We've got a customer who supplies robot palletizing cell builders, and they want a pneumatic clamp gripper for bags and cartons from us, about 100 a year. It has to carry 20 kg with lifts at up to 0.5 g. Loads are 280 to 350 mm across the squeeze and up to 250 mm high. The bags are often half full and limp, and they mustn't sag or slide out at the bottom. They're picked off a roller conveyor: 60 mm rollers at 90 mm pitch, axes along the squeeze direction, with a gap between rollers at the centre of the pick position. The jaw opening should change at 300 mm/s.

The robot's adapter is fixed: a 60 mm spigot, eight M6 screws on a 120 mm circle, and two 8 mm centring sleeves on opposite screws. Keep the gripper under 50 kg empty, and within 550 mm along the squeeze, 600 mm across it and 600 mm below the wrist face, wherever the moving bits are. The cell gives us one 8 mm air hose at 5 to 7 bar and one 24 V cable, nothing else. If air or power drops out, the load must stay gripped. The controller has to know whether we're holding something or have closed on nothing. The halls are dusty, and fitters want to reach the valves without taking the gripper off the robot.

On making it: we have sawing, laser cutting, folding, turning, milling, welding and coating here or close by, plus regular suppliers for castings, extrusions, mouldings, rubber, printed parts, plating and standard pneumatics. Pick whatever suits. Tell me straight where it falls short.

# The design

**What 20 kg asks of the squeeze**

The load weighs 196 N, and 294 N in a 0.5 g lift. A stiff carton draws friction from both jaws. A limp bag hangs half its weight on each, so one jaw may have to hold 147 N. I assume friction of 0.3 on painted steel and 0.7 on rubber, both to be tested.

The painted side then needs 147 / 0.3 = 490 N, and with the usual factor of 2 the clamp needs 980 N, also at 5 bar. There a bore 40 cylinder with a 12 mm rod pulls only 572 N, and bore 50 with a 16 mm rod 881 N. Bore 63 pulls on 2916 mm² and gives about 990 N at 3.4 bar, where a regulator holds it. The regulator's knob must stay locked, as 7 bar would squeeze with 2040 N.

**One jaw moves, the other stays**

Two moving jaws would keep the load centred, but they need a second carriage, guides and a drive. I fix one jaw and slide the other by 150 mm; the robot's path corrects for load width. The fixed jaw reaches only 19 mm behind its gripping face, so it can come down beside a row already laid. It gets no rubber, because it cannot back away from the load and has to slide up off it. Twelve NBR pads, 12 mm thick, line the moving jaw.

The gap between pads and fixed plate runs from 244 to 394 mm.

**Fingers through the rollers**

Friction alone leaves a limp bag's bottom hanging. Fingers on both jaws would support it, but they need free pallet on both sides. I put five on the moving jaw only, at the rollers' 90 mm pitch. Each is 20 mm wide in a 30 mm gap. Shut, they reach 36 mm past the pads.

They are 20 x 6 mm stainless 304. If one finger takes the whole 147 N at its tip, the bend sees 147 x 59 / 120 = 72 MPa.

About the hinge, the tip load needs 147 N x 43 mm = 6.3 N m. Two bore 16 cylinders push 120 N each on an arm of 28.4 mm when shut, which gives 6.8 N m. Bore 12 would give 3.9 N m. A stroke of 45 mm swings the fingers through about 75 degrees, until their tips stand 3.4 mm above the load's underside. The load therefore lands first.

**Keeping a long jaw square**

The bag is squeezed 317 mm below the clamp cylinder's axis, so the jaw tips with 990 x 0.317 = 314 N m. On one pair of size 15 ball blocks that is 157 N m each, against a rating of about 100. Two pairs, 110 mm apart, turn it into about 1430 N per block instead.

The second pair runs under the frame's inner members. Two steel arms, 20 mm wide, climb the gripping face and reach back to it. A 61.4 mm block on a 220 mm rail can travel 158.6 mm, so 150 leaves a little at each end. Rubber-faced stops meet the arms before the cylinder bottoms.

**A frame of channel**

A flat steel plate of the frame's area and mass would be about 12 mm thick, with a second moment of 476 x 12³ / 12 = 69,000 mm⁴. A single 80 x 43 mm channel with 6 mm walls has 865,000. Six lengths of S235 channel make a frame of 412 x 476 mm, with hoses passing through the webs. An 8 mm plate on top carries the wrist face.

**Plates that do not splay**

At the frame's underside the fixed jaw carries 990 N x 361 mm = 357 N m. A bare 4 mm plate would bend more than 29 mm at the squeeze. Three ribs, 12 x 15 mm, bring the stress there to about 105 MPa, counting nothing for the gussets. The moving jaw sees about 115 MPa across its upper windows. S355 yields at 355 MPa, three times that; fatigue at the welds of ribs and arms has still to be worked out before release. Each jaw's lower edge gives under 4.5 mm at the full squeeze. Twelve 60 mm windows take about 1.1 kg out of each plate, and those in the moving one also pass the finger cylinders' hoses.

The moving plate's top edge is folded inward and screwed under the front blocks.

**Drive without side load**

The cylinder lies under the frame, screwed through an aluminium seat to the fixed plate, and pulls the jaw shut. Its stroke is 156 mm, which leaves 3 mm at each cap. A grooved spool on the rod sits in a fork under the fold with 1 mm of float, so guide errors do not bend the rod.

**Keeping hold, and knowing it**

A spring-return valve can change over when power drops, so both valves are double-solenoid. A pilot-operated check valve on the cylinder's shutting port keeps the squeeze if the supply or a hose fails. "Load held" means three things together: squeeze pressure stands, the rear chamber is empty, and the jaw is not fully shut.

The valves and a passive socket box stand outside on one side channel, in reach of a hand and with a dust cover over the valves. One hose and one cable arrive there, each through a clamp. Four 4 mm tubes and two switch leads reach the fingers' cylinders in two rolling loops, then down open lanes between pads and arms.

**Making a hundred a year**

That number pays for no tooling. Channels are sawn, coped and welded. Plates, ribs and fingers are laser cut, and folded where needed. Small blocks are sawn or milled, and the spool and pins are turned.

Welding distorts, so the wrist face and all four rail seats are machined afterwards. One seat is 15.1 mm wide and locates its rail. The others are 17 mm, so that their rails can be run parallel. The moving jaw's block seats are also machined after welding.

**Order of assembly and service**

1. Weld, machine and coat the frame, then screw on the fixed jaw.
2. Fit rails, blocks, stops and the valve gear.
3. Build up the moving jaw with its fingers, cylinders and pads, then screw it to the blocks.
4. Run it from end to end and tighten the floating rails.
5. Lift in the clamp cylinder from below, connect up and test for leaks.

Valves, plugs and the regulator come off from outside. The clamp cylinder comes out downward.

**Check against the brief**

- **20 kg at 0.5 g, 6 bar:** met by calculation for a carton, not yet shown for a limp bag. Grip is 990 / 294 = 3.4 times the need for a carton and 990 / 490 = 2.0 for a limp bag, where 2 is usual; friction is to be tested, and the regulator set higher if it falls short. Cartons and bags must be tried at that squeeze. The finger tips hold about 158 N against 147, a thin margin that seal friction in the cylinders can use up; they need the larger bore given next.
- **The same at 5 bar:** missed at the finger tips, which hold about 132 N of the 147. The clamp's grip stays the same, as its regulator needs only 3.4 bar. The finger cylinders need at least bore 20, for 132 x (20/16)² = 206 N, and a thicker bar.
- **No sagging or sliding out at the bottom:** likely missed with limp bags, to be tested. The fingers carry only the first 36 mm of a bag up to 350 mm wide; the rest hangs on the squeeze and the fixed jaw. The fingers must reach further under; trials must set how far, and longer ones need more torque, dip deeper and must swing wider, or their open tips meet the pallet before the load does.
- **Width 280 to 350 mm:** met, 244 to 394.
- **Height 250 mm:** met; 312 fits under the cylinder's seat.
- **Rollers:** met, 5 mm free on each side of a finger.
- **300 mm/s:** to be tested. It needs about 230 l/min of free air to close, and the valve passes 500.
- **Adapter:** met, with a 60 mm bore, eight M6 threads on 120 mm and two 8 mm sleeve seats.
- **Mass under 50 kg:** estimated at 43 to 46 kg without longer fingers and their larger cylinders, to be weighed.
- **Size:** met with the present fingers, 488 x 540 x 529 mm with the jaw open and the fingers swinging. Longer ones have 62 mm more along the squeeze and 71 mm more downward, to be checked once their length is set.
- **One hose, one cable:** met, with one 8 mm push-in elbow and one M12 socket.
- **Grip on failure:** met for the clamp, with leakage to be tested; missed for the fingers. They have only a non-return valve at the inlet, so a hose that bursts behind it can leave the bag on friction alone. Each finger cylinder needs a pilot-operated check valve at its shutting port, with a hand release to let the trapped air out.
- **Load signal:** met for loads that stay wider than about 260 mm under the squeeze: the 244 mm gap, up to 9 mm of splay in the two jaws, and some room for the pads' give and the switch's range. A limp bag pressed narrower reads as nothing; if trials show that, the jaw must close further.
- **Dust:** wipers on the blocks and a cover on the valves; to be tested.
- **Valve access:** met, outside the frame behind a cover with four screws.

Weak spots still open: the fingers dip 18 mm below the load as they open, so they must open above the pallet, and they need about 60 mm free outside the moving plate. We must ask the customer whether his conveyor frames and pallet patterns leave that room. If an outer finger jams at 7 bar, the bar that joins them is estimated to come close to yield, which needs a thicker bar and a test.

Not yet in the model that follows; all hold up its release:

- finger length and swing, cylinder bore and bar
- check valves at the fingers

design.py (build123d, millimetres) builds the pieces and their assembly, and ends with product, the parts list, where each made piece names the folder of its shop programs. Its other words: bodies: what moves as one, the first standing still; joins: how the copies of a body hold; joints: a tree, each at 0 in the pose drawn; stops: copies that meet at the end of a range; loops: pins that close a linkage; cables: drawn only; order: each copy with the way it comes from, and how far; show: about six seconds of the product at work; stands: false if it is held, hung or bolted down; mounted: what a wall, door or bench holds; part_of: the larger machine; carries: the load of its use; yearly: how many are made in a year; spec: the ratings, loads, sizes and flows of such a product; drives: what moves each axis; tools: tool points with their payload. Part 1 of 2:

FILE: design.py
"""Bag and carton palletizing clamp gripper: a fixed jaw, a sliding jaw and a five-finger hook, all worked by air."""

from math import atan2, cos, degrees, hypot, radians, sin

from build123d import *


# Steel channel 80 x 43. The stock has even walls, and the taper of GB/T 706 No. 8 is cut only in the corner rebates
CH_H, CH_W, SIDE_WALL, CROSS_WALL = 80, 43, 8, 6
REBATE_WEB, REBATE_FLANGE, REBATE_SLOPE, CH_R = 5, 7, 0.05, 4
COPE_GAP, COPE_FLANGE = 0.2, 10

# Frame
TOP = 516
UNDER = TOP - CH_H
FRAME_Z = TOP - CH_H / 2
FRAME_X, FRAME_Y = 412, 476
END_LEN = FRAME_Y - 2 * (REBATE_WEB + COPE_GAP)
BEARER_LEN = FRAME_X - 2 * (CROSS_WALL + COPE_GAP)

# Wrist face: pilot 60 H7 and eight M6 threads on a circle of 120. The robot's adapter is bolted on from above.
FLANGE, FLANGE_T, PILOT_D, PILOT_LEAD = 260, 8, 60, 0.5
WRIST_PCD, WRIST_HOLES = 120, 8
SLEEVE_D, SLEEVE_DEPTH = 8, 2  # two opposite threads have H7 seats for the centring sleeves that clock the tool
BEARER_Y = FLANGE / 2

# Metric screws: clearance holes, coarse pitches, and the countersink of ISO 10642 M3
CLEAR = {3: 3.4, 4: 4.5, 5: 5.5, 6: 6.6, 8: 9}
COARSE = {5: 6, 6: 7, 8: 9.5}  # where the screw's place depends on a weld
PITCH = {3: 0.5, 4: 0.7, 5: 0.8, 6: 1.0, 8: 1.25}
SINK_D = 6.8

# Jaws
JAW_BOTTOM, JAW_CORNER_R, WINDOW_D = 41, 40, 60
JAW_T = 4  # with ribs and arms, each lower edge gives under 4.5 at the full squeeze
WINDOW_COLUMNS, WINDOW_ROWS = 4, 3
FIXED_PITCH, FIXED_MID_Z = 120, 210  # the upper windows stay clear of the clamp cylinder's seat
FIXED_X = -FRAME_X / 2
JAW_BOLTS = [(s * y, FRAME_Z + z) for s in (-1, 1) for y in (20, 100, 144) for z in (-24, 24)]
GUSSET_T, GUSSET_LEN, GUSSET_ROOT, GUSSET_TIP, GUSSET_CLIP = 3, 174, 35, 10, 6
FOOT_LEN, FOOT_W, FOOT_SCREWS = 170, 30, (20, 85, 150)
MOVING_W, MOVING_PITCH, MOVING_MID_Z, FOLD_R = 470, 110, 207, 8
OUTER_X = 157
INNER_X = OUTER_X - JAW_T

# Three ribs behind the fixed plate, between its columns of windows
RIB_T, RIB_DEPTH, RIB_TIP = 12, 15, 6
RIB_BOTTOM, RIB_KNEE, RIB_SHOULDER, RIB_TOP = 60, 300, 490, 508
RIB_Y = (-FIXED_PITCH, 0, FIXED_PITCH)

# Profile rail and ball block, size 15 (HGR15, HGH15CA)
RAIL, RAIL_LEN, RAIL_Y, RAIL_PITCH, RAIL_END = 15, 220, 217, 60, 20
RAIL_START = FRAME_X / 2 - RAIL_LEN
RAIL_HOLES = [RAIL_END + k * RAIL_PITCH for k in range(4)]
RAIL_SINK = 5.3
MASTER_SEAT, FLOATING_SEAT = 15.1, 17  # the near rail lies in a close seat; the other three are run parallel to it
SEAT_DEPTH, SEAT_RUN, SEAT_R = 1, 8, 7
BLOCK_X, BLOCK_W, BLOCK_H, BLOCK_LEN, BLOCK_BODY, BLOCK_PITCH, BLOCK_TAP = 125, 34, 28, 61.4, 39.4, 26, 5
BLOCK_HOLES = [(a * BLOCK_PITCH / 2, b * BLOCK_PITCH / 2) for a in (-1, 1) for b in (-1, 1)]
GREASE_X, GREASE_Z = 25, -21  # side ports; each block has its nipple in one that faces the middle of the frame
SEAT_Z = UNDER + SEAT_DEPTH
BLOCK_Z = SEAT_Z - BLOCK_H
SHUT, OPEN = -103, 47

# Fold of the moving plate, skimmed under the blocks and notched for the clamp cylinder
FOLD_EDGE, SKIM, SKIM_W = 105, 0.5, 37
FOLD_TOP = BLOCK_Z + SKIM
FOLD_UNDER = FOLD_TOP - JAW_T
NOTCH_W, NOTCH_DEPTH, NOTCH_R = 108, 10, 6

# Two arms carry the moving plate's moment to a second pair of guides, under the bearers and 110 behind the first
TRAIL = 110
TRAIL_X, TRAIL_START = BLOCK_X - TRAIL, RAIL_START - TRAIL
ARM_Y, ARM_W, ARM_DEPTH, ARM_FOOT, ARM_RAMP, ARM_CLIP = MOVING_PITCH, 20, 10, 44, 6, 10
ARM_WAIST, ARM_KNEE, ARM_KNEE_DEPTH, ARM_KNEE_R, ARM_R = 280, 362, 12, 40, 4
SHOE, SHOE_T, SHOE_SINK, SHOE_SINK_D, SHOE_SCREWS = 40, 10, 2.5, 8.5, (-9, 9)
LAND_Z, LAND_LEN, LAND_H, TAIL_T = BLOCK_Z - SHOE_T, 44, 1, 11
HORN_OUT, HORN_T, HORN_TOP = 50, 10, SEAT_Z - RAIL - 1
KEY_HOLE_D, KEY_HOLE_X = 5, TRAIL_X - HORN_OUT + HORN_T / 2  # with the jaw open, a key passes up the rear horn to the rail's third screw

# Rubber on the moving jaw: three rows of pads from the lower edge up, and a strip on each arm, all in one plane
GRIP_LEN, GRIP_W, GRIP_T, GRIP_RAMP = 60, 24, 12, 6
GRIP_ROWS = (55, MOVING_MID_Z - MOVING_PITCH / 2, MOVING_MID_Z + MOVING_PITCH / 2)
GRIPS = [(s * y, z) for z in GRIP_ROWS for s in (-1, 1) for y in (50, 160)]
STRIP_W, STRIP_T, STRIP_FROM = 18, GRIP_T - ARM_DEPTH, ARM_FOOT + ARM_RAMP

# Drive fork and spool
FORK_X, FORK_T, FORK_W, FORK_H, FORK_SLOT, FORK_SCREW_Y, FORK_LEAD = 138, 12, 60, 30, 18, 20, 1
SPOOL_D, SPOOL_NECK, SPOOL_COLLAR, SPOOL_GROOVE, SPOOL_FLATS = 30, 16, 5, 12.4, 22
SPOOL_LEN = SPOOL_GROOVE + 2 * SPOOL_COLLAR
EDGE = 0.5

# End stops under the bearers, met by the arms' horns
STOP_T, STOP_W, STOP_H, STOP_PITCH, STOP_SINK, STOP_SINK_D = 14, 40, 24, 20, 7, 9.5
PAD_T, PAD_H = 3, 10
STOP_FACES = [(TRAIL_X + end + way * (HORN_OUT + PAD_T), way) for end, way in ((SHUT, -1), (OPEN, 1))]

# Cylinder mount
MOUNT_T, MOUNT_W, MOUNT_BOTTOM, MOUNT_HOLE_Y, MOUNT_HOLE_Z = 8, 46, 326, 16, 335
MOUNT_HEAD, MOUNT_NECK_Z, MOUNT_TOP = 78, 340, 431

# Clamp cylinder to ISO 21287, bore 63; its piston stays 3 off each cap when the jaw is on a stop
CYL_Z, CYL_SIDE, CYL_BORE, CYL_ROD, CYL_PITCH, CYL_RESERVE = 392, 75.5, 63, 16, 56.5, 3
CYL_STROKE = OPEN - SHUT + 2 * CYL_RESERVE
CYL_CAP, CYL_PISTON, CYL_NOSE, CYL_PORT, CYL_SLOT_Y, CYL_SLOT = 14.5, 20, 7, 8, 8, 4
CYL_LEN = CYL_STROKE + CYL_PISTON + 2 * CYL_CAP
CYL_X = FIXED_X + MOUNT_T
CYL_HOLES = [(a * CYL_PITCH / 2, b * CYL_PITCH / 2) for a in (-1, 1) for b in (-1, 1)]
ROD_THREAD, ROD_PITCH, ROD_THREAD_LEN, ROD_NUT = 12, 1.25, 22, 6
ROD_LEN = CYL_LEN - CYL_CAP + CYL_NOSE
FRONT_PORT_X, REAR_PORT_X = CYL_X + CYL_LEN - CYL_PORT, CYL_X + CYL_PORT
REED_LEN, REED_IN = 22, 16
REED_X = (CYL_X + REED_IN, CYL_X + CYL_LEN - REED_IN - REED_LEN)
G18, G18_PITCH = 9.73, 0.907  # pipe thread G1/8

# Hook. u runs from the hinge along a finger's upper leg, v stands square to it.
HINGE_X, HINGE_Z = INNER_X - ARM_DEPTH / 2, 76.5  # in the arms' feet, behind the plate and nearly over the fingers' load
HOOK_OPEN = 52
HOOK_TILT = 90 - HOOK_OPEN
BAR_LEN, BAR_W, BAR_T, BAR_U, BAR_V = 434, 20, 3, 9, 10
BAR_HOLE_D, BAR_HOLE_PITCH = 3, 16  # a pair of open holes between each two fingers
FINGERS, FINGER_PITCH, FINGER_W, FINGER_T, FINGER_UPPER, FINGER_LOWER, FINGER_R = 5, 90, 20, 6, 60, 62, 9
FINGER_V = BAR_V + BAR_T
LUG_U, LUG_H, LUG_R, LUG_T, LUG_TOE = 26, 7.5, 5, 3, 9
LUG_V = FINGER_V + FINGER_T + LUG_H
PIVOT_D, BUSH_D, BUSH_LEN = 4, 5.5, 3
EAR_BASE, EAR_PLAY, EAR_SLOT_W, EAR_SLOT_LEN, EAR_SLOT_Z = 12, 0.5, 8, 32, 69.5
EAR_Y = ARM_Y + ARM_W / 2 + EAR_PLAY + LUG_T / 2

# Hook cylinders on trunnions
RAM_Y = FINGER_PITCH
PIVOT_OUT, PIVOT_Z = 24, 135
PIVOT_X = OUTER_X + PIVOT_OUT
RAM_BORE, RAM_STROKE, RAM_D, RAM_NOSE = 16, 45, 17, 26
RAM_COLLAR, RAM_COLLAR_FROM, RAM_COLLAR_TO = 19, -7, 8
RAM_PISTON, RAM_CAP, RAM_ROD, RAM_THREAD_LEN, RAM_SEAT = 7, 8, 6, 6, 8
RAM_TAIL = RAM_NOSE - RAM_STROKE - RAM_PISTON - 2 * RAM_CAP
RAM_PORTS = (RAM_TAIL + RAM_CAP / 2, RAM_NOSE - RAM_CAP / 2)
BARB_D, BARB_Z, BARB_REACH, BARB_DIPS = 3.2, 4.5, 8, (-40, 25)  # hose elbows for tube 4 x 2.5
BAND_AT, SWITCH_OUT, SWITCH_LEN = (-28, 15.5), 11.3, 14
CHEEK_T, CHEEK_IN, CHEEK_R, BRACKET_H, BRACKET_FOOT, BRACKET_GAP = 3, 9.7, 6, 20, 8, 1
BRACKET_SCREW_Y, BRACKET_SCREW_Z = 4, (-1.5, 7)
CLEVIS_AF, CLEVIS_HEX, CLEVIS_D, CLEVIS_PIN, CLEVIS_SLOT, CLEVIS_THROAT, CLEVIS_FLATS = 14, 7, 12, 12.5, 5, 5.5, 10
CLEVIS_TAP = 7.3
PIN_D, PIN_HEAD_D, PIN_HEAD, PIN_PLAY, PIN_GROOVE_D, PIN_GROOVE, PIN_TIP = 3.96, 6, 1, 0.3, 3.2, 0.65, 1.2
ARM_OVER = 1.5  # room on the hinge pins for rolled plate to EN 10029 A; the arms are jigged by their outer faces
CLEVIS_GRIP, HINGE_GRIP = CLEVIS_FLATS + PIN_PLAY, ARM_W + ARM_OVER + 2 * EAR_PLAY + LUG_T

# Valves and distribution box stand outside on the far channel, where a hand reaches them. Their x is up, their y along the channel
UNIT_H, PORT_Z = 24, 13
MANIFOLD_X, MANIFOLD_Z, MANIFOLD_LEN, MANIFOLD_W, STATION, GALLERY_X = 90, 460, 92, 44, 12, -10
MANIFOLD_FEET, OUTLETS = [(0, -39), (0, 39)], (-24, -8, 8, 24)
BRANCH_LEN, BRANCH_FORK = 26, 5.5
VALVE_W, VALVE_LEN, VALVE_H, VALVE_SCREW_Y, OVERRIDE_Y, STACK_H = 14, 88, 18, 12, 30, 16
VALVE_Z = UNIT_H + STACK_H
COVER_T, COVER_R, COVER_LEN, COVER_TOP, COVER_SKIRT, COVER_SCREW_Y, COVER_SCREW_Z, OVERRIDE_HOLE = 1, 1.5, 84, 64, 13, 30, 19, 8
VENT_LEN, INLET_Z, INLET_REACH = 32, 14, 26
BOX_X, BOX_Z, BOX_W, BOX_LEN, BOX_ROW, BOX_PITCH = -75, 490, 30, 100, 7, 11
BOX_SOCKETS = [(BOX_ROW if k % 2 else -BOX_ROW, (k - 3.5) * BOX_PITCH) for k in range(8)]  # six inputs, then two outputs
BOX_FEET = [(BOX_ROW, -44), (-BOX_ROW, 44)]
PLUG_Z, PLUG_NOSE, PLUG_LEN = 10, 13, 18
INLET_X = MANIFOLD_X + MANIFOLD_LEN / 2 + VENT_LEN + INLET_Z
HOSE_CLAMP_Z, CABLE_CLAMP_X, CLAMP_BORE, CLAMP_SCREW = 500, -192, 8, 10  # two clamps take the pull of the robot's hose and cable
WAY_LEN, WAY_H, WAY_R, GROMMET_T, GROMMET_LIP = 66, 24, 6, 1.5, 2.5
LEAD_WAY_X = BOX_X - BOX_PITCH

# Two tubes and a lead reach each hook cylinder by a rolling loop and an open lane between the pads and an arm
LANE_Y, LANE_D = (-3.5, 0, 3.5), (4, 2.5, 4)
LOOP_Y, ANCHOR_X, STRAP_W, STRAP_T = 70, 55, 20, 4
CLIP_X, CLIP_W, CLIP_LEN, CLIP_H, CLIP_PITCH, CLIP_SQUEEZE = 122, 10, 30, 6, 20, 0.3
LANE_CLIP_Z, LANE_CLIP_W, LANE_CLIP_T = (338, 262, 160), 14, 1


def lug_pin(tilt):
    """x and z of the lug's pin when the upper legs hang so many degrees below level."""
    a = radians(tilt)
    return HINGE_X + LUG_U * cos(a) + LUG_V * sin(a), HINGE_Z - LUG_U * sin(a) + LUG_V * cos(a)


def ram_span(tilt):
    x, z = lug_pin(tilt)
    return hypot(x - PIVOT_X, z - PIVOT_Z)


PIN_X, PIN_Z = lug_pin(HOOK_TILT)
RAM_SPAN = ram_span(HOOK_TILT)
RAM_LEAN = degrees(atan2(PIN_X - PIVOT_X, PIVOT_Z - PIN_Z))
RAM_OUT = ram_span(90) - RAM_SPAN  # stroke left until the fingers are shut
RAM_IN = RAM_STROKE - RAM_OUT
HOOK_BACK = max(k / 10 for k in range(300) if RAM_SPAN - ram_span(HOOK_TILT - k / 10) <= RAM_IN)
PISTON_AT = RAM_TAIL + RAM_CAP + RAM_IN
RAM_ROD_LEN = RAM_SPAN - CLEVIS_PIN - PISTON_AT

UP = (Align.CENTER, Align.CENTER, Align.MIN)
DOWN = (Align.CENTER, Align.CENTER, Align.MAX)
X, Y, Z = Vector(1, 0, 0), Vector(0, 1, 0), Vector(0, 0, 1)


def boss(d, length, at=(0, 0, 0), way=Z, mode=Mode.ADD):
    with Locations(Plane(at, z_dir=way)):
        Cylinder(d / 2, length, align=UP, mode=mode)


def hole(d, depth, at=(0, 0, 0), way=Z):
    boss(d, depth, at, way, Mode.SUBTRACT)


def tapped(d, depth, at, way):
    """A blind thread, drilled three pitches deeper."""
    hole(d, depth, at, way)
    hole(d - PITCH[d], depth + 3 * PITCH[d], at, way)


def block(xs, ys, zs, mode=Mode.ADD):
    with Locations([(min(xs), min(ys), min(zs))]):
        Box(abs(xs[1] - xs[0]), abs(ys[1] - ys[0]), abs(zs[1] - zs[0]), align=Align.MIN, mode=mode)


# ---------------------------------------------------------------- Frame

def channel_section(web, flange, slope=0.0, radius=0.0, grow=0.0):
    """Back of the web on x = 0, flanges toward +x."""
    root, toe = (CH_H / 2 - flange + way * slope * (CH_W - web) / 2 for way in (-1, 1))
    half = [(0, CH_H / 2), (CH_W, CH_H / 2), (CH_W, toe), (web, root)]
    with BuildSketch() as section:
        Polygon(*[(x, -y) for x, y in half], *half[::-1], align=None)
        if radius:
            fillet([v for v in section.vertices() if abs(v.Y) < CH_H / 2 - 1], radius)
        if grow:
            offset(amount=grow, kind=Kind.INTERSECTION)
    return section.sketch


SIDE_SECTION, CROSS_SECTION = channel_section(SIDE_WALL, SIDE_WALL), channel_section(CROSS_WALL, CROSS_WALL)
REBATE = channel_section(REBATE_WEB, REBATE_FLANGE, REBATE_SLOPE, CH_R)
# The room that a crossing channel takes, with the gap for the weld
END_COPE = channel_section(REBATE_WEB, REBATE_FLANGE, REBATE_SLOPE, CH_R, COPE_GAP)
BEARER_COPE = channel_section(CROSS_WALL, COPE_FLANGE, 0, CH_R, COPE_GAP)


def cross_channel(length, span, cope):
    """Along X, back on y = 0, flanges toward +y. Each end is a tongue of web that enters a channel whose back lies at span / 2."""
    extrude(Plane.YZ * CROSS_SECTION, length / 2, both=True)
    for end in (-1, 1):
        block((end * (span / 2 - CH_W - COPE_GAP), end * length / 2), (CROSS_WALL, CH_W), (-CH_H / 2, CH_H / 2), Mode.SUBTRACT)
        extrude(Plane((end * span / 2, 0, 0), x_dir=-end * X, z_dir=Y) * cope, CH_W, both=True, mode=Mode.SUBTRACT)


def rail_seat(start, end, y, width):
    with BuildSketch() as seat:
        with Locations(((start + end) / 2, y)):
            RectangleRounded(end - start, width, SEAT_R)
    return Plane.XY.offset(-CH_H / 2) * seat.sketch


def flange_threads(holes):
    """Threads (d, x, y) through a channel's lower flange."""
    for d, x, y in holes:
        hole(d, CH_H / 4, (x, y, -CH_H / 2))


def way_section(grow=0.0):
    with BuildSketch() as section:
        RectangleRounded(WAY_LEN + 2 * grow, WAY_H + 2 * grow, WAY_R + grow)
    return section.sketch


WAY, WAYS_X = way_section(), (LEAD_WAY_X, MANIFOLD_X)


def cut_ways(wall):
    """The openings for leads and tubes in the web of a far channel, whose x runs against the frame's."""
    for x in WAYS_X:
        extrude(Plane((-x, 0, MANIFOLD_Z - FRAME_Z), x_dir=X, z_dir=Y) * WAY, wall, mode=Mode.SUBTRACT)


# x along the frame, y from the channel's back
SEAT_Y, TRAIL_SEAT_Y = FRAME_Y / 2 - RAIL_Y, BEARER_Y - ARM_Y
SIDE_SEAT, BEARER_SEAT = (RAIL_START - SEAT_RUN, FRAME_X / 2 + SEAT_RUN), (TRAIL_START - SEAT_RUN, TRAIL_START + RAIL_LEN + SEAT_RUN)
SIDE_HOLES = [(4, RAIL_START + x, SEAT_Y) for x in RAIL_HOLES] + [(6, FIXED_X + x, SEAT_Y) for x in FOOT_SCREWS]
BEARER_HOLES = ([(4, TRAIL_START + x, TRAIL_SEAT_Y) for x in RAIL_HOLES]
                + [(5, x + way * STOP_T / 2, TRAIL_SEAT_Y + s * STOP_PITCH / 2) for x, way in STOP_FACES for s in (-1, 1)])
# x and z of the M4 threads in the far channel's web
UNIT_SCREWS = ([(MANIFOLD_X + y, MANIFOLD_Z + x) for x, y in MANIFOLD_FEET] + [(BOX_X + y, BOX_Z + x) for x, y in BOX_FEET]
               + [(INLET_X - CLAMP_SCREW, HOSE_CLAMP_Z), (CABLE_CLAMP_X, BOX_Z - CLAMP_SCREW)])


def side_channel(seat_width):
    """The rebate at each end locates an end channel's tongue."""
    seat = rail_seat(*SIDE_SEAT, SEAT_Y, seat_width)
    with BuildPart() as part:
        extrude(Plane.YZ * SIDE_SECTION, FRAME_X / 2 - CROSS_WALL, both=True)
        extrude(Plane.YZ * REBATE, FRAME_X / 2, both=True)
        extrude(seat, SEAT_DEPTH, mode=Mode.SUBTRACT)
        flange_threads(SIDE_HOLES)
    return part.part


def make_side_channel_near():
    return side_channel(MASTER_SEAT)


def make_side_channel_far():
    near = side_channel(FLOATING_SEAT)
    with BuildPart() as part:
        add(near)
        mirror(about=Plane.YZ, mode=Mode.REPLACE)
        cut_ways(SIDE_WALL)
        for x, z in UNIT_SCREWS:
            hole(4, SIDE_WALL, (-x, 0, z - FRAME_Z), Y)
    return part.part


def make_end_channel_rear():
    with BuildPart() as part:
        cross_channel(END_LEN, FRAME_Y, END_COPE)
        for y, z in JAW_BOLTS:
            hole(6, CROSS_WALL, (y, 0, z - FRAME_Z), Y)
    return part.part


def make_end_channel_front():
    with BuildPart() as part:
        cross_channel(END_LEN, FRAME_Y, END_COPE)
    return part.part


def make_bearer_near():
    seat = rail_seat(*BEARER_SEAT, TRAIL_SEAT_Y, FLOATING_SEAT)
    with BuildPart() as part:
        cross_channel(BEARER_LEN, FRAME_X, BEARER_COPE)
        extrude(seat, SEAT_DEPTH, mode=Mode.SUBTRACT)
        flange_threads(BEARER_HOLES)
    return part.part


def make_bearer_far():
    near = make_bearer_near()
    with BuildPart() as part:
        add(near)
        mirror(about=Plane.YZ, mode=Mode.REPLACE)
        cut_ways(CROSS_WALL)
    return part.part


def make_flange_plate():
    with BuildPart() as part:
        Box(FLANGE, FLANGE, FLANGE_T, align=UP)
        Hole(PILOT_D / 2)
        chamfer(part.edges().filter_by(GeomType.CIRCLE).sort_by(Axis.Z)[-1], PILOT_LEAD)
        with PolarLocations(WRIST_PCD / 2, WRIST_HOLES):
            Hole(6 / 2)
        for s in (-1, 1):
            hole(SLEEVE_D, SLEEVE_DEPTH, (s * WRIST_PCD / 2, 0, FLANGE_T), -Z)
    return part.part


CLIP_HOLES_Y = [s * LOOP_Y + h * CLIP_PITCH / 2 for s in (-1, 1) for h in (-1, 1)]
STRAP_LEN = 2 * (BEARER_Y - CH_W - COPE_GAP)


def make_clip_strap():
    """Spans the bearers' toes and holds the fixed ends of the rolling loops."""
    with BuildPart() as part:
        Box(STRAP_W, STRAP_LEN, STRAP_T, align=UP)
        with Locations([(0, y) for y in CLIP_HOLES_Y]):
            Hole(4 / 2)
    return part.part


def mount_outline():
    flare = MOUNT_NECK_Z + (MOUNT_HEAD - MOUNT_W) / 2
    half = [(MOUNT_W / 2, MOUNT_BOTTOM), (MOUNT_W / 2, MOUNT_NECK_Z), (MOUNT_HEAD / 2, flare), (MOUNT_HEAD / 2, MOUNT_TOP)]
    with BuildSketch() as outline:
        Polygon(*[(y, z - CYL_Z) for y, z in half], *[(-y, z - CYL_Z) for y, z in half[::-1]], align=None)
    return outline.sketch


def make_cylinder_mount():
    """Screwed to the fixed plate, over its middle rib: a flat seat for the clamp cylinder. Origin on the cylinder's axis."""
    outline = mount_outline()
    with BuildPart() as part:
        extrude(outline, MOUNT_T)
        with Locations(CYL_HOLES):
            Hole(CLEAR[8] / 2)
        with Locations([(s * MOUNT_HOLE_Y, MOUNT_HOLE_Z - CYL_Z) for s in (-1, 1)]):
            Hole(5 / 2)
    return part.part


# ---------------------------------------------------------------- Fixed jaw
# Both plates: x along the plate, y the height above the floor, z through the sheet.

def jaw_outline(width, top, pitch, mid):
    with BuildSketch() as outline:
        with Locations((0, JAW_BOTTOM)):
            Rectangle(width, top - JAW_BOTTOM, align=(Align.CENTER, Align.MIN))
        fillet(outline.vertices().group_by(Axis.Y)[0], JAW_CORNER_R)
        with Locations((0, mid)), GridLocations(pitch, pitch, WINDOW_COLUMNS, WINDOW_ROWS):
            Circle(WINDOW_D / 2, mode=Mode.SUBTRACT)
    return outline.sketch


CYL_BOLTS = [(y, CYL_Z + z) for y, z in CYL_HOLES]
MOUNT_SCREWS = [(s * MOUNT_HOLE_Y, MOUNT_HOLE_Z) for s in (-1, 1)]


def make_fixed_plate():
    outline = jaw_outline(FRAME_Y, TOP, FIXED_PITCH, FIXED_MID_Z)
    with BuildPart() as part:
        extrude(outline, JAW_T)
        with Locations(JAW_BOLTS):
            Hole(COARSE[6] / 2)
        with Locations(CYL_BOLTS):
            Hole(COARSE[8] / 2)
        with Locations(MOUNT_SCREWS):
            Hole(COARSE[5] / 2)
    return part.part


def make_fixed_rib():
    """Runs past the jaw bolts, so that its welds end where the plate is not bent."""
    with BuildPart() as part:
        with BuildSketch():
            Polygon((0, RIB_BOTTOM), (RIB_TIP, RIB_BOTTOM), (RIB_DEPTH, RIB_KNEE), (RIB_DEPTH, RIB_SHOULDER), (RIB_TIP, RIB_TOP), (0, RIB_TOP), align=None)
        extrude(amount=RIB_T)
    return part.part


def make_gusset():
    with BuildPart() as part:
        with BuildSketch() as outline:
            Polygon((0, 0), (0, -GUSSET_ROOT), (GUSSET_LEN, -GUSSET_TIP), (GUSSET_LEN, 0), align=None)
            chamfer(outline.vertices().sort_by_distance((0, 0, 0))[0], GUSSET_CLIP)
        extrude(amount=GUSSET_T)
    return part.part


FOOT_HOLE_Y = SEAT_Y - GUSSET_T


def make_gusset_foot():
    with BuildPart() as part:
        Box(FOOT_LEN, FOOT_W, GUSSET_T, align=Align.MIN)
        with Locations([(x, FOOT_HOLE_Y) for x in FOOT_SCREWS]):
            Hole(COARSE[6] / 2)
    return part.part


# ---------------------------------------------------------------- Moving jaw

BLOCK_SCREWS = [(BLOCK_X + x, s * RAIL_Y + y) for s in (-1, 1) for x, y in BLOCK_HOLES]
FOLD_HOLES = [(CLEAR[4], x, y) for x, y in BLOCK_SCREWS] + [(CLEAR[6], FORK_X, s * FORK_SCREW_Y) for s in (-1, 1)]
BRACKET_SCREWS = [(s * RAM_Y + h * BRACKET_SCREW_Y, PIVOT_Z + z) for s in (-1, 1) for h in (-1, 1) for z in BRACKET_SCREW_Z]
FOLD_START = FOLD_UNDER - FOLD_R
FOLD_REACH = INNER_X - FOLD_EDGE


def moving_outline(top):
    jaw = jaw_outline(MOVING_W, top, MOVING_PITCH, MOVING_MID_Z)
    with BuildSketch() as outline:
        add(jaw)
        with Locations((-EAR_Y, EAR_SLOT_Z), (EAR_Y, EAR_SLOT_Z)):
            SlotOverall(EAR_SLOT_LEN, EAR_SLOT_W, rotation=90, mode=Mode.SUBTRACT)
    return outline.sketch


def make_moving_plate():
    """The gripping face is z = 0; the top edge is folded inward under the guide blocks."""
    outline = moving_outline(FOLD_START)
    with BuildPart() as part:
        extrude(outline, JAW_T)
        with BuildSketch(Plane.YZ):
            with Locations((FOLD_START, -FOLD_R)):
                Circle(FOLD_R + JAW_T)
                Circle(FOLD_R, mode=Mode.SUBTRACT)
                Rectangle(FOLD_R + JAW_T, FOLD_R + JAW_T, align=Align.MIN, mode=Mode.INTERSECT)
            with Locations((FOLD_UNDER, -FOLD_REACH)):
                Rectangle(JAW_T, FOLD_REACH - FOLD_R, align=Align.MIN)
        extrude(amount=MOVING_W / 2, both=True)
        with BuildSketch(Plane((0, FOLD_UNDER, -FOLD_REACH), x_dir=X, z_dir=Y)):
            RectangleRounded(NOTCH_W, 2 * NOTCH_DEPTH, NOTCH_R)
        extrude(amount=JAW_T, mode=Mode.SUBTRACT)
        for s in (-1, 1):
            block((s * (MOVING_W / 2 - SKIM_W), s * MOVING_W / 2), (BLOCK_Z, FOLD_TOP), (-FOLD_REACH, JAW_T), Mode.SUBTRACT)
        for d, x, y in FOLD_HOLES + [(4, CLIP_X, y) for y in CLIP_HOLES_Y]:
            hole(d, JAW_T, (y, FOLD_UNDER, x - INNER_X), Y)
        with Locations([Plane((y, z, 0), z_dir=-Z) for y, z in BRACKET_SCREWS]):
            CounterSinkHole(CLEAR[3] / 2, SINK_D / 2, JAW_T, 90)
    return part.part


ARM_FACE, TAIL_Z = INNER_X - ARM_DEPTH, LAND_Z - TAIL_T


def arm_outline(land):
    """x as in the frame, y the height. The leg lies on the plate; the tail passes under the fold and has a horn on each side of its block."""
    floor, knee = LAND_Z - LAND_H, (INNER_X - ARM_KNEE_DEPTH, ARM_KNEE)
    rear, front = TRAIL_X - HORN_OUT, TRAIL_X + HORN_OUT
    roots = [(front, FOLD_UNDER), (front - HORN_T, floor), (rear + HORN_T, floor)]
    with BuildSketch() as outline:
        Polygon((INNER_X, ARM_FOOT), (INNER_X, FOLD_UNDER - ARM_CLIP), (INNER_X - ARM_CLIP, FOLD_UNDER),
                roots[0], (front, HORN_TOP), (front - HORN_T, HORN_TOP), *roots[1:], (rear + HORN_T, HORN_TOP), (rear, HORN_TOP),
                (rear, TAIL_Z), (TRAIL_X + SHOE / 2, TAIL_Z), knee, (ARM_FACE, ARM_WAIST),
                (ARM_FACE, ARM_FOOT + ARM_RAMP), (ARM_FACE + ARM_RAMP, ARM_FOOT), align=None)
        fillet(outline.vertices().sort_by_distance((*knee, 0))[0], ARM_KNEE_R)
        fillet([outline.vertices().sort_by_distance((*root, 0))[0] for root in roots], ARM_R)
        with Locations((TRAIL_X, floor)):
            Rectangle(LAND_LEN, land - floor, align=(Align.CENTER, Align.MIN))
    return outline.sketch


def make_jaw_arm():
    outline = arm_outline(LAND_Z)
    with BuildPart() as part:
        extrude(outline, ARM_W, dir=Z)
        for x in SHOE_SCREWS:
            hole(COARSE[6], TAIL_T, (TRAIL_X + x, TAIL_Z, ARM_W / 2), Y)
        hole(KEY_HOLE_D, HORN_TOP - TAIL_Z, (KEY_HOLE_X, TAIL_Z, ARM_W / 2), Y)
        hole(PIVOT_D, ARM_W, (HINGE_X, HINGE_Z, 0))
    return part.part


def make_block_shoe():
    """Screwed to a trailing block; the arm is screwed to it from below."""
    with BuildPart() as part:
        Box(SHOE, SHOE, SHOE_T, align=UP)
        with Locations([Plane((x, y, 0), z_dir=-Z) for x, y in BLOCK_HOLES]):
            CounterBoreHole(CLEAR[4] / 2, SHOE_SINK_D / 2, SHOE_SINK, SHOE_T)
        with Locations([(x, 0) for x in SHOE_SCREWS]):
            Hole(6 / 2)
    return part.part


GRIP_SECTION = [(-GRIP_W / 2, 0), (GRIP_W / 2, 0), (GRIP_W / 2, GRIP_T), (GRIP_RAMP - GRIP_W / 2, GRIP_T), (-GRIP_W / 2, GRIP_T - GRIP_RAMP)]


def make_grip_pad():
    """Its lower edge is a ramp, for coming down beside a load."""
    with BuildPart() as part:
        with BuildSketch(Plane.YZ):
            Polygon(*GRIP_SECTION, align=None)
        extrude(amount=GRIP_LEN / 2, both=True)
    return part.part


def make_arm_strip():
    with BuildPart() as part:
        with BuildSketch():
            RectangleRounded(STRIP_W, ARM_WAIST - STRIP_FROM, 2, align=(Align.CENTER, Align.MIN))
        extrude(amount=STRIP_T)
    return part.part


FORK_AXIS = FOLD_UNDER - CYL_Z


def make_drive_fork():
    """The spool on the piston rod floats in its slot."""
    with BuildPart() as part:
        with BuildSketch(Plane.YZ) as outline:
            Rectangle(FORK_W, FORK_H, align=(Align.CENTER, Align.MAX))
            with Locations((0, -FORK_AXIS - FORK_H / 2)):
                SlotCenterToCenter(FORK_H, FORK_SLOT, rotation=90, mode=Mode.SUBTRACT)
            chamfer(outline.vertices().group_by(Axis.Y)[0].sort_by(Axis.X)[1:3], FORK_LEAD)
        extrude(amount=FORK_T / 2, both=True)
        with Locations((0, -FORK_SCREW_Y), (0, FORK_SCREW_Y)):
            Hole(CLEAR[6] / 2)
    return part.part


def make_rod_spool():
    """Its flats take a spanner, and keep it from turning under the fold."""
    with BuildPart() as part:
        Cylinder(SPOOL_D / 2, SPOOL_LEN, align=UP)
        chamfer(part.edges().filter_by(GeomType.CIRCLE), EDGE)
        with BuildSketch(Plane.XY.offset(SPOOL_COLLAR)):
            Circle(SPOOL_D)
            Circle(SPOOL_NECK / 2, mode=Mode.SUBTRACT)
        extrude(amount=SPOOL_GROOVE, mode=Mode.SUBTRACT)
        for s in (-1, 1):
            block((-SPOOL_D, SPOOL_D), (s * SPOOL_FLATS / 2, s * SPOOL_D), (0, SPOOL_LEN), Mode.SUBTRACT)
        Hole(ROD_THREAD / 2)
    return part.part


def make_stop_block():
    with BuildPart() as part:
        Box(STOP_T, STOP_W, STOP_H, align=UP)
        with Locations([(0, s * STOP_PITCH / 2, STOP_H) for s in (-1, 1)]):
            CounterBoreHole(CLEAR[5] / 2, STOP_SINK_D / 2, STOP_SINK)
    return part.part


def make_stop_pad():
    with BuildPart() as part:
        with BuildSketch():
            RectangleRounded(STOP_W, PAD_H, 1)
        extrude(amount=PAD_T)
    return part.part


def make_tube_clip():
    """Grips two tubes and a lead at each end of a rolling loop: under the strap, and under the fold."""
    with BuildPart() as part:
        with BuildSketch():
            RectangleRounded(CLIP_W, CLIP_LEN, 2)
        extrude(amount=CLIP_H)
        for y, d in zip(LANE_Y, LANE_D):
            block((-CLIP_W, CLIP_W), (y - d / 2 - 0.2, y + d / 2 + 0.2), (0, d - CLIP_SQUEEZE), Mode.SUBTRACT)
        with GridLocations(0, CLIP_PITCH, 1, 2):
            Hole(CLEAR[4] / 2)
    return part.part


# ---------------------------------------------------------------- Hook

def make_finger_bar():
    with BuildPart() as part:
        Box(BAR_W, BAR_LEN, BAR_T, align=(Align.MIN, Align.CENTER, Align.MIN))
        with Locations((BAR_W / 2, 0)), GridLocations(0, FINGER_PITCH, 1, FINGERS - 1), GridLocations(0, BAR_HOLE_PITCH, 1, 2):
            Hole(BAR_HOLE_D / 2)
    return part.part


def make_finger():
    with BuildPart() as part:
        with BuildSketch(Plane.XZ) as side:
            heel, tip = FINGER_UPPER - FINGER_T, FINGER_T - FINGER_LOWER
            Polygon((0, 0), (heel, 0), (heel, tip), (FINGER_UPPER, tip), (FINGER_UPPER, FINGER_T), (0, FINGER_T), align=None)
            fillet(side.vertices().sort_by_distance((heel, 0, 0))[0], FINGER_R)
            fillet(side.vertices().sort_by_distance((FINGER_UPPER, FINGER_T, 0))[0], FINGER_R + FINGER_T)
        extrude(amount=FINGER_W / 2, both=True)
    return part.part


def ear_outline(radius, near, far):
    """Two corners joined by tangents to a round end about the origin, counter-clockwise from near to far."""
    def touch(corner, way):
        a = atan2(corner[1], corner[0]) + way * atan2((corner[0] ** 2 + corner[1] ** 2 - radius ** 2) ** 0.5, radius)
        return radius * cos(a), radius * sin(a)

    with BuildSketch() as outline:
        with BuildLine():
            flanks = Polyline(touch(near, -1), near, far, touch(far, 1))
            TangentArc(flanks @ 1, flanks @ 0, tangent=flanks % 1)
        make_face()
    return outline.sketch


def lug_outline():
    return ear_outline(LUG_R, (-LUG_R, -LUG_H), (LUG_TOE, -LUG_H))


def make_lug():
    outline = lug_outline()
    with BuildPart() as part:
        extrude(outline, LUG_T, dir=Z)
        Hole(BUSH_D / 2)
    return part.part


def hinge_outline():
    return ear_outline(LUG_R, (BAR_U + EAR_BASE, BAR_V), (BAR_U, BAR_V))


def make_hinge_ear():
    """Welded under the bar; it reaches through a slot in the plate to the pin in an arm's foot."""
    outline = hinge_outline()
    with BuildPart() as part:
        extrude(outline, LUG_T, dir=Z)
        Hole(BUSH_D / 2)
    return part.part


def bracket_outline():
    return ear_outline(CHEEK_R, (-PIVOT_OUT, BRACKET_H - CHEEK_R), (-PIVOT_OUT, -CHEEK_R))


BRACKET_W = CHEEK_IN + CHEEK_T


def make_bracket_left():
    """Half of a trunnion bracket: origin on the pivot, y up, the cheek's outer face at z = BRACKET_W."""
    outline = bracket_outline()
    with BuildPart() as part:
        extrude(outline, BRACKET_W, dir=Z)
        split(bisect_by=Plane.XY.offset(BRACKET_GAP / 2))
        block((BRACKET_FOOT - PIVOT_OUT, CHEEK_R), (-BRACKET_H, BRACKET_H), (0, CHEEK_IN), Mode.SUBTRACT)
        Hole(BUSH_D / 2)
        for z in BRACKET_SCREW_Z:
            hole(3, BRACKET_FOOT, (-PIVOT_OUT, z, BRACKET_SCREW_Y), X)
    return part.part


def make_bracket_right():
    left = make_bracket_left()
    with BuildPart() as part:
        add(left)
        mirror(about=Plane.XY, mode=Mode.REPLACE)
    return part.part


def make_rod_clevis():
    """Screwed tight against the rod's shoulder at z = 0. Its slot straddles the lug and the lug's welds."""
    with BuildPart() as part:
        with BuildSketch():
            RegularPolygon(CLEVIS_AF / 2, 6, major_radius=False, rotation=30)
        extrude(amount=CLEVIS_HEX)
        with BuildSketch(Plane.XZ) as side:
            Rectangle(CLEVIS_D / 2, CLEVIS_PIN + CLEVIS_D / 2, align=Align.MIN)
            fillet(side.vertices().group_by(Axis.Y)[-1].sort_by(Axis.X)[-1], CLEVIS_D / 2 - EDGE)
        revolve(axis=Axis.Z)
        wide, tip = (-CLEVIS_AF, CLEVIS_AF), CLEVIS_PIN + CLEVIS_D
        block(wide, (-CLEVIS_SLOT / 2, CLEVIS_SLOT / 2), (CLEVIS_PIN - CLEVIS_THROAT, tip), Mode.SUBTRACT)
        for s in (-1, 1):
            block(wide, (s * CLEVIS_FLATS / 2, s * CLEVIS_AF), (CLEVIS_HEX, tip), Mode.SUBTRACT)
        tapped(5, CLEVIS_TAP, (0, 0, 0), Z)
        hole(PIVOT_D, CLEVIS_D, (0, -CLEVIS_D / 2, CLEVIS_PIN), Y)
    return part.part


def headed_pin(grip):
    """The groove takes an E-clip to DIN 6799, size 3.2."""
    with BuildPart() as part:
        Cylinder(PIN_D / 2, grip + PIN_GROOVE + PIN_TIP, align=UP)
        chamfer(part.edges().sort_by(Axis.Z)[-1], 0.3)
        Cylinder(PIN_HEAD_D / 2, PIN_HEAD, align=DOWN)
        with BuildSketch(Plane.XY.offset(grip)):
            Circle(PIN_D)
            Circle(PIN_GROOVE_D / 2, mode=Mode.SUBTRACT)
        extrude(amount=PIN_GROOVE, mode=Mode.SUBTRACT)
    return part.part


def make_clevis_pin():
    return headed_pin(CLEVIS_GRIP)


def make_hinge_pin():
    return headed_pin(HINGE_GRIP)


# ---------------------------------------------------------------- Valve cover

OVERRIDES = [(a * STATION, b * OVERRIDE_Y) for a in (-1, 1) for b in (-1, 1)]


def make_valve_cover():
    """A dust cover over both valves, with a hole over each manual override; origin under the manifold."""
    with BuildPart() as part:
        with BuildSketch(Plane.XZ):
            with Locations((0, COVER_TOP)):
                RectangleRounded(MANIFOLD_W + 2 * COVER_T, 2 * COVER_TOP, COVER_R + COVER_T, align=(Align.CENTER, Align.MAX))
            with Locations((0, COVER_TOP - COVER_T)):
                RectangleRounded(MANIFOLD_W, 2 * COVER_TOP, COVER_R, align=(Align.CENTER, Align.MAX), mode=Mode.SUBTRACT)
        extrude(amount=COVER_LEN / 2, both=True)
        split(bisect_by=Plane.XY.offset(COVER_SKIRT))
        for s in (-1, 1):
            hole(CLEAR[3], 2 * MANIFOLD_W, (-MANIFOLD_W, s * COVER_SCREW_Y, COVER_SCREW_Z), X)
        with Locations(OVERRIDES):
            Hole(OVERRIDE_HOLE / 2)
    return part.part


# ---------------------------------------------------------------- Bought parts

def rail_section(play=0.0):
    """The rail hangs from its seat at y = 0."""
    half = [(7.5, 0), (7.5, -4), (5.5, -6), (5.5, -8.5), (7.5, -10.5), (7.5, -13), (5.8, -RAIL)]
    with BuildSketch() as section:
        Polygon(*[(-x, y) for x, y in half], *half[::-1], align=None)
        if play:
            offset(amount=play, kind=Kind.INTERSECTION)
    return section.sketch


def make_guide_rail():
    section = rail_section()
    with BuildPart() as part:
        extrude(Plane.YZ * section, RAIL_LEN, dir=X)
        with Locations([Plane((x, 0, -RAIL), z_dir=-Z) for x in RAIL_HOLES]):
            CounterBoreHole(CLEAR[4] / 2, 7.5 / 2, RAIL_SINK)
    return part.part


def make_guide_block():
    track = rail_section(0.03)
    with BuildPart() as part:
        block((-BLOCK_BODY / 2, BLOCK_BODY / 2), (-BLOCK_W / 2, BLOCK_W / 2), (-4.3, -BLOCK_H))
        block((-BLOCK_LEN / 2, BLOCK_LEN / 2), (0.5 - BLOCK_W / 2, BLOCK_W / 2 - 0.5), (-4.6, 4 - BLOCK_H))  # end caps with wipers
        for s in (-1, 1):
            skin = (s * (BLOCK_W / 2 - 2), s * BLOCK_W / 2)
            block((-BLOCK_BODY / 2, BLOCK_BODY / 2), skin, (5 - BLOCK_H, 6 - BLOCK_H), Mode.SUBTRACT)  # relief beside the datum edge
            for e in (-1, 1):
                block((e * BLOCK_BODY / 2, e * (BLOCK_BODY / 2 + 0.8)), skin, (0, -BLOCK_H), Mode.SUBTRACT)  # seam of an end cap
                hole(3.5, 3, (e * GREASE_X, s * BLOCK_W / 2, GREASE_Z), -s * Y)  # side grease port
        boss(5, 8, (-GREASE_X, BLOCK_W / 2 - 3, GREASE_Z), Y)  # grease nipple
        extrude(Plane.YZ * track, BLOCK_LEN, both=True, mode=Mode.SUBTRACT)
        for x, y in BLOCK_HOLES:
            hole(4, BLOCK_TAP, (x, y, -BLOCK_H))
    return part.part


CYL_PORTS = (CYL_PORT, CYL_LEN - CYL_PORT)  # both on the far face


def make_clamp_cylinder():
    with BuildPart() as part:
        with BuildSketch(Plane.YZ):
            RectangleRounded(CYL_SIDE, CYL_SIDE, 6)
            with Locations([(s * CYL_SLOT_Y, (CYL_SIDE - CYL_SLOT) / 2) for s in (-1, 1)]):
                Rectangle(CYL_SLOT, CYL_SLOT, mode=Mode.SUBTRACT)
        extrude(amount=CYL_LEN)
        hole(CYL_BORE, CYL_LEN - 2 * CYL_CAP, (CYL_CAP, 0, 0), X)
        hole(CYL_ROD + 0.06, CYL_CAP, (CYL_LEN, 0, 0), -X)
        for y, z in CYL_HOLES:
            hole(8, 16, (0, y, z), X)
        for x, inward in zip(CYL_PORTS, (X, -X)):
            hole(G18, 7, (x, CYL_SIDE / 2, 0), -Y)
            hole(4, 14, (x, CYL_SIDE / 2, 0), -Y)
            hole(3.6, CYL_PORT, (x, 26, 0), inward)
    return part.part


def make_clamp_rod():
    with BuildPart() as part:
        boss(CYL_BORE - 0.06, CYL_PISTON, way=X)
        boss(CYL_ROD, ROD_LEN, way=X)
        boss(ROD_THREAD, ROD_LEN + ROD_THREAD_LEN, way=X)
    return part.part


def make_clamp_switch():
    with BuildPart() as part:
        block((0, REED_LEN), (-CYL_SLOT / 2, CYL_SLOT / 2), (0, CYL_SLOT))
    return part.part


RAM_THREADS = [(3, PITCH[3], 2.8, (0, RAM_SEAT, z), -Y) for z in RAM_PORTS]


def make_hook_cylinder():
    """Origin on the trunnions, the rod toward +z. Each end cap has a port toward +y, drilled through to its side of the piston."""
    with BuildPart() as part:
        boss(RAM_D, RAM_NOSE - RAM_TAIL, (0, 0, RAM_TAIL))
        chamfer(part.edges().filter_by(GeomType.CIRCLE), EDGE)
        with BuildSketch(Plane.XY.offset(RAM_COLLAR_FROM)):
            RectangleRounded(RAM_COLLAR, RAM_COLLAR, 4)
        extrude(amount=RAM_COLLAR_TO - RAM_COLLAR_FROM)
        boss(PIVOT_D - 0.04, 2 * BRACKET_W, (0, -BRACKET_W, 0), Y)
        hole(RAM_BORE, RAM_STROKE + RAM_PISTON, (0, 0, RAM_TAIL + RAM_CAP))
        hole(RAM_ROD + 0.06, RAM_NOSE)
        for (d, _, depth, place, way), inward in zip(RAM_THREADS, (Z, -Z)):
            hole(6.6, 1, place, -way)  # spot face
            hole(d, depth, place, way)
            hole(1.8, depth + 1.5, place, way)
            hole(1.4, RAM_CAP / 2, (0, 4.4, place[2]), inward)
    return part.part


def make_hose_elbow():
    with BuildPart() as part:
        boss(3, 2.4, way=-Z)
        boss(6, BARB_Z + 2.5)
        boss(BARB_D, BARB_REACH, (0, 0, BARB_Z), X)
        hole(1.6, BARB_Z + 3.4, (0, 0, -2.4))
        hole(1.5, BARB_REACH, (0, 0, BARB_Z), X)
    return part.part


def make_hook_rod():
    with BuildPart() as part:
        boss(RAM_BORE - 0.06, RAM_PISTON)
        boss(RAM_ROD, RAM_ROD_LEN)
        boss(5, RAM_ROD_LEN + RAM_THREAD_LEN)
    return part.part


def make_hook_switch():
    with BuildPart() as part:
        Cylinder(RAM_D / 2 + 1, 4)
        block((-RAM_D, 0), (0.6 - RAM_D / 2, RAM_D / 2 - 0.6), (-2, 2), Mode.SUBTRACT)  # mouth of the clip
        block((-RAM_D, -4.5), (-RAM_D, RAM_D), (-2, 2), Mode.SUBTRACT)
        block((RAM_D / 2 + 0.2, SWITCH_OUT + 1.7), (-2, 2), (-SWITCH_LEN / 2, SWITCH_LEN / 2))
        Hole(RAM_D / 2)
    return part.part


def make_bush():
    with BuildPart() as part:
        Cylinder(BUSH_D / 2 + 0.015, BUSH_LEN, align=UP)
        chamfer(part.edges().filter_by(GeomType.CIRCLE), 0.3)
        Hole(PIVOT_D / 2 + 0.005)
    return part.part


# Ports: thread, pitch, depth, place and the way in
MANIFOLD_PORTS = ([(G18, G18_PITCH, 7, (GALLERY_X, s * MANIFOLD_LEN / 2, PORT_Z), -s * Y) for s in (-1, 1)]
                  + [(G18, G18_PITCH, 7, (0, y, 0), Z) for y in OUTLETS]
                  + [(3, PITCH[3], 7, (a * STATION, b * VALVE_SCREW_Y, UNIT_H), -Z) for a in (-1, 1) for b in (-1, 1)]
                  + [(3, PITCH[3], 6, (a * MANIFOLD_W / 2, b * COVER_SCREW_Y, COVER_SCREW_Z), -a * X) for a in (-1, 1) for b in (-1, 1)])
BOX_PORTS = [(8, 1, 7, (x, y, UNIT_H), -Z) for x, y in BOX_SOCKETS]
VALVE_PORT = (8, 1, 7, (0, -VALVE_LEN / 2, VALVE_H / 2), Y)


def make_manifold():
    """Supply at +y, exhaust at -y, and four outlets underneath: clamp open, clamp shut, hook open, hook shut."""
    with BuildPart() as part:
        Box(MANIFOLD_W, MANIFOLD_LEN, UNIT_H, align=UP)
        for d, _, depth, place, way in MANIFOLD_PORTS:
            hole(d, depth, place, way)
        with Locations(MANIFOLD_FEET):
            Hole(CLEAR[4] / 2)
        hole(6, MANIFOLD_LEN / 2 + 3, (GALLERY_X, MANIFOLD_LEN / 2, PORT_Z), -Y)  # supply gallery, with a riser to each station
        hole(5.5, 2 * STATION + 6, (-STATION - 3, 0, PORT_Z), X)
        for s in (-1, 1):
            hole(5, UNIT_H - PORT_Z, (s * STATION, 0, PORT_Z))
    return part.part


def stacked(length, height):
    """The body of a valve or a sandwich plate, with its two screw holes."""
    Box(VALVE_W, length, height, align=UP)
    for s in (-1, 1):
        hole(CLEAR[3], height, (0, s * VALVE_SCREW_Y, 0))

def make_valve():
    with BuildPart() as part:
        stacked(VALVE_LEN / 2, VALVE_H)
        for s in (-1, 1):
            block((-VALVE_W / 2, VALVE_W / 2), (s * VALVE_LEN / 4, s * VALVE_LEN / 2), (1, VALVE_H + 2))  # solenoid
            boss(4, 1, (0, s * OVERRIDE_Y, VALVE_H + 2))  # manual override
        hole(VALVE_PORT[0], *VALVE_PORT[2:])
    return part.part


def make_regulator():
    with BuildPart() as part:
        stacked(VALVE_LEN, STACK_H)
        block((-VALVE_W / 2, VALVE_W / 2), (VALVE_LEN / 2, 70), (1, STACK_H))
        boss(16, 14, (0, 70, STACK_H / 2), Y)  # knob
        boss(8, 4, (0, 58, STACK_H))
        boss(23, 9, (0, 58, STACK_H + 4))  # gauge
        hole(20, 1, (0, 58, STACK_H + 12))
    return part.part


def make_throttle():
    with BuildPart() as part:
        stacked(VALVE_LEN, STACK_H)
        for s in (-1, 1):
            boss(8, 9, (0, s * VALVE_LEN / 2, STACK_H / 2), s * Y)  # needle
    return part.part


def make_distribution_box():
    with BuildPart() as part:
        with BuildSketch():
            RectangleRounded(BOX_W, BOX_LEN, 4)
        extrude(amount=UNIT_H)
        boss(12, 12, (0, -BOX_LEN / 2, PORT_Z), -Y)  # trunk socket, M12 with twelve poles
        hole(9, 9, (0, -BOX_LEN / 2 - 3, PORT_Z), -Y)
        for d, _, depth, place, way in BOX_PORTS:
            hole(d, depth, place, way)
        with Locations(BOX_FEET):
            Hole(CLEAR[4] / 2)
    return part.part


def make_lead_clamp():
    """The line runs along y, and the screw draws the slit shut."""
    with BuildPart() as part:
        block((-CLAMP_SCREW - 6, CLAMP_BORE / 2 + 3), (-6, 6), (0, UNIT_H))
        hole(CLAMP_BORE, 12, (0, -6, PORT_Z), Y)
        block((-CLAMP_SCREW - 6, 0), (-6, 6), (PORT_Z - 0.5, PORT_Z + 0.5), Mode.SUBTRACT)
        hole(CLEAR[4], UNIT_H, (-CLAMP_SCREW, 0, 0))
    return part.part


def grommet(wall):
    lips, bore = way_section(GROMMET_LIP), way_section(-GROMMET_T)
    with BuildPart() as part:
        extrude(WAY, wall)
        for z in (-GROMMET_T, wall):
            extrude(Plane.XY.offset(z) * lips, GROMMET_T)
        extrude(bore, 2 * wall, both=True, mode=Mode.SUBTRACT)
    return part.part


def make_lane_clip():
    """The lines run along y, and go in from +x."""
    half, room = LANE_CLIP_W / 2, max(LANE_D)
    with BuildPart() as part:
        block((-half, half), (-half, half), (0, room + 2 * LANE_CLIP_T))
        block((LANE_CLIP_T - half, half), (-half, half), (LANE_CLIP_T, LANE_CLIP_T + room), Mode.SUBTRACT)
        block((half - LANE_CLIP_T, half), (-half, half), (LANE_CLIP_T + room / 2, LANE_CLIP_T + room))  # barb
    return part.part


def fitting(thread, d, length, bore=0, outlet=None, knob=None, socket=None):
    """A screw-in part: its thread points to -z and its body to +z. outlet (height, d, reach) stands toward +x; knob is (place, way, d, length)."""
    with BuildPart() as part:
        boss(thread, min(6, 0.8 * thread), way=-Z)
        with BuildSketch():
            RegularPolygon(d / 2, 6)
        extrude(amount=4)
        boss(0.85 * d, length - 4, (0, 0, 4))
        if outlet:
            boss(outlet[1], outlet[2], (0, 0, outlet[0]), X)
        if knob:
            boss(knob[2], knob[3], knob[0], knob[1])
        if socket:
            hole(socket, 7, (0, 0, length), -Z)
        if bore:
            hole(bore, 6 + (outlet[0] + bore / 2 + 0.5 if outlet else length), (0, 0, -6))
        if bore and outlet:
            hole(bore - 0.2, outlet[2], (0, 0, outlet[0]), X)
    return part.part


BANJO_Z, BANJO_REACH, SENSOR_Z, SENSOR_REACH = 11, 20, 14, 10


def make_flow_control():
    return fitting(G18, 15, 20, 4.2, outlet=(BANJO_Z, 11, BANJO_REACH), knob=((0, 0, 20), Z, 7, 9))


TEE_W, TEE_LEN, TEE_Z, TEE_REACH = 14, 24, 11, 15
TEE_PORTS = [(G18, G18_PITCH, 7, (0, 0, TEE_LEN), -Z), (G18, G18_PITCH, 7, (TEE_REACH, 0, TEE_Z), -X)]


def make_tee():
    with BuildPart() as part:
        Box(TEE_W, TEE_W, TEE_LEN, align=UP)
        boss(G18, 6, way=-Z)
        boss(TEE_W - 1, TEE_REACH, (0, 0, TEE_Z), X)
        for d, _, depth, place, way in TEE_PORTS:
            hole(d, depth, place, way)
        hole(6, TEE_LEN + 6, (0, 0, -6))
        hole(5, TEE_REACH, (0, 0, TEE_Z), X)
    return part.part


HOLD_LEN, HOLD_W, HOLD_Z, HOLD_REACH, HOLD_SOCKETS = 52, 18, 11, 17, (22, 40)
HOLD_PORT = (G18, G18_PITCH, 7, (HOLD_LEN, 0, HOLD_Z), -X)


def make_holding_valve():
    """On a banjo bolt. Pilot and supply sockets toward +y, needle and hand release toward -y, and a gauge port on the cylinder's side of the check."""
    with BuildPart() as part:
        boss(G18, 6, way=-Z)
        boss(14, 2 * HOLD_Z + 3)
        block((-8, HOLD_LEN), (-HOLD_W / 2, HOLD_W / 2), (1, 2 * HOLD_Z - 1))
        for x in HOLD_SOCKETS:
            boss(11, HOLD_REACH, (x, 0, HOLD_Z), Y)
            boss(7, HOLD_REACH, (x, 0, HOLD_Z), -Y)
        hole(HOLD_PORT[0], *HOLD_PORT[2:])
        hole(4.2, HOLD_Z + 9, (0, 0, -6))
        hole(4, HOLD_LEN, (0, 0, HOLD_Z), X)
    return part.part


def branch(tube):
    """A push-in Y with two outlets."""
    with BuildPart() as part:
        boss(G18, 6, way=-Z)
        boss(13, BRANCH_LEN / 2)
        with BuildSketch(Plane.XY.offset(BRANCH_LEN / 2)):
            SlotCenterToCenter(2 * BRANCH_FORK, tube + 4)
        extrude(amount=BRANCH_LEN / 2)
        for s in (-1, 1):
            hole(tube - 1.5, BRANCH_LEN / 3, (s * BRANCH_FORK, 0, BRANCH_LEN), -Z)
    return part.part


def make_stud():
    return fitting(G18, 14, BRANCH_LEN, 4.2)


def make_vent_valve():
    return fitting(G18, 17, VENT_LEN, 6, socket=G18, knob=((0, 0, VENT_LEN / 2), -X, 12, 24))


def make_check_valve():
    return fitting(G18, 16, 22, 6, outlet=(INLET_Z, 13, INLET_REACH))


def make_silencer():
    return fitting(G18, 14, 22)


def make_pressure_switch():
    return fitting(G18, 16, 30, outlet=(SENSOR_Z, 6, SENSOR_REACH))


def make_angled_plug():
    return fitting(8, 11, 15, outlet=(PLUG_Z, 7, PLUG_NOSE))


def make_straight_plug():
    return fitting(8, 11, PLUG_LEN)


def screw(standard, d, length):
    """Origin where the head bears, the shank toward -z."""
    with BuildPart() as part:
        Cylinder(d / 2, length, align=DOWN)
        if standard == "ISO4762":
            top, key = d, {3: 2.5, 4: 3, 5: 4, 6: 5}[d]
            Cylinder({3: 5.5, 4: 7, 5: 8.5, 6: 10}[d] / 2, top, align=UP)
        elif standard == "ISO7380":
            top, key, r = 0.55 * d, {3: 2, 4: 2.5, 5: 3, 6: 4, 8: 5}[d], {3: 5.7, 4: 7.6, 5: 9.5, 6: 10.5, 8: 14}[d] / 2
            with BuildSketch(Plane.XZ):
                with BuildLine():
                    Polyline((0.5 * r, top), (0, top), (0, 0), (r, 0), (r, 0.15 * top))
                    RadiusArc((0.5 * r, top), (r, 0.15 * top), 1.2 * r)
                make_face()
            revolve(axis=Axis.Z)
        else:
            top, key = 0, 2
            Cone(d / 2, 1.12 * d, 0.62 * d, align=DOWN)
        with BuildSketch(Plane.XY.offset(top)):
            RegularPolygon(key / 2, 6, major_radius=False)
        extrude(amount=-0.4 * d, mode=Mode.SUBTRACT)
    return part.part


def nut(d, flats, height, collar=0):
    with BuildPart() as part:
        with BuildSketch():
            RegularPolygon(flats / 2, 6, major_radius=False)
        extrude(amount=height)
        if collar:
            boss(flats - 1, collar, (0, 0, height))
        Hole(d / 2)
    return part.part


def make_e_clip():
    with BuildPart() as part:
        Cylinder(3.5, 0.6, align=UP)
        Hole(PIN_GROOVE_D / 2)
        block((0, 4), (-1.35, 1.35), (0, 1), Mode.SUBTRACT)
    return part.part


# ---------------------------------------------------------------- Places

def at(origin, z=Z, x=None):
    return Location(Plane(origin, x_dir=x, z_dir=z))


SIDES = (-1, 1)  # near, far
HOOK = Location((HINGE_X, 0, HINGE_Z), (0, HOOK_TILT, 0))
RAMS = [Location((PIVOT_X, s * RAM_Y, PIVOT_Z), (0, 180 - RAM_LEAN, 0)) for s in SIDES]
BARB_WAYS = [Vector(cos(radians(dip)), 0, sin(radians(dip))) for dip in BARB_DIPS]  # rear and front, on the barrel
RAILS = [(x, s * y) for x, y in ((RAIL_START, RAIL_Y), (TRAIL_START, ARM_Y)) for s in SIDES]
STOPS = [(x, s * ARM_Y, way) for x, way in STOP_FACES for s in SIDES]
CLIP_ROWS = ((CLIP_X, FOLD_UNDER), (ANCHOR_X, UNDER))
HINGE_HEAD = EAR_Y + LUG_T / 2
SPOOL_X = FORK_X - SPOOL_LEN / 2
PORT_Y, WALL_Y = CYL_SIDE / 2, FRAME_Y / 2
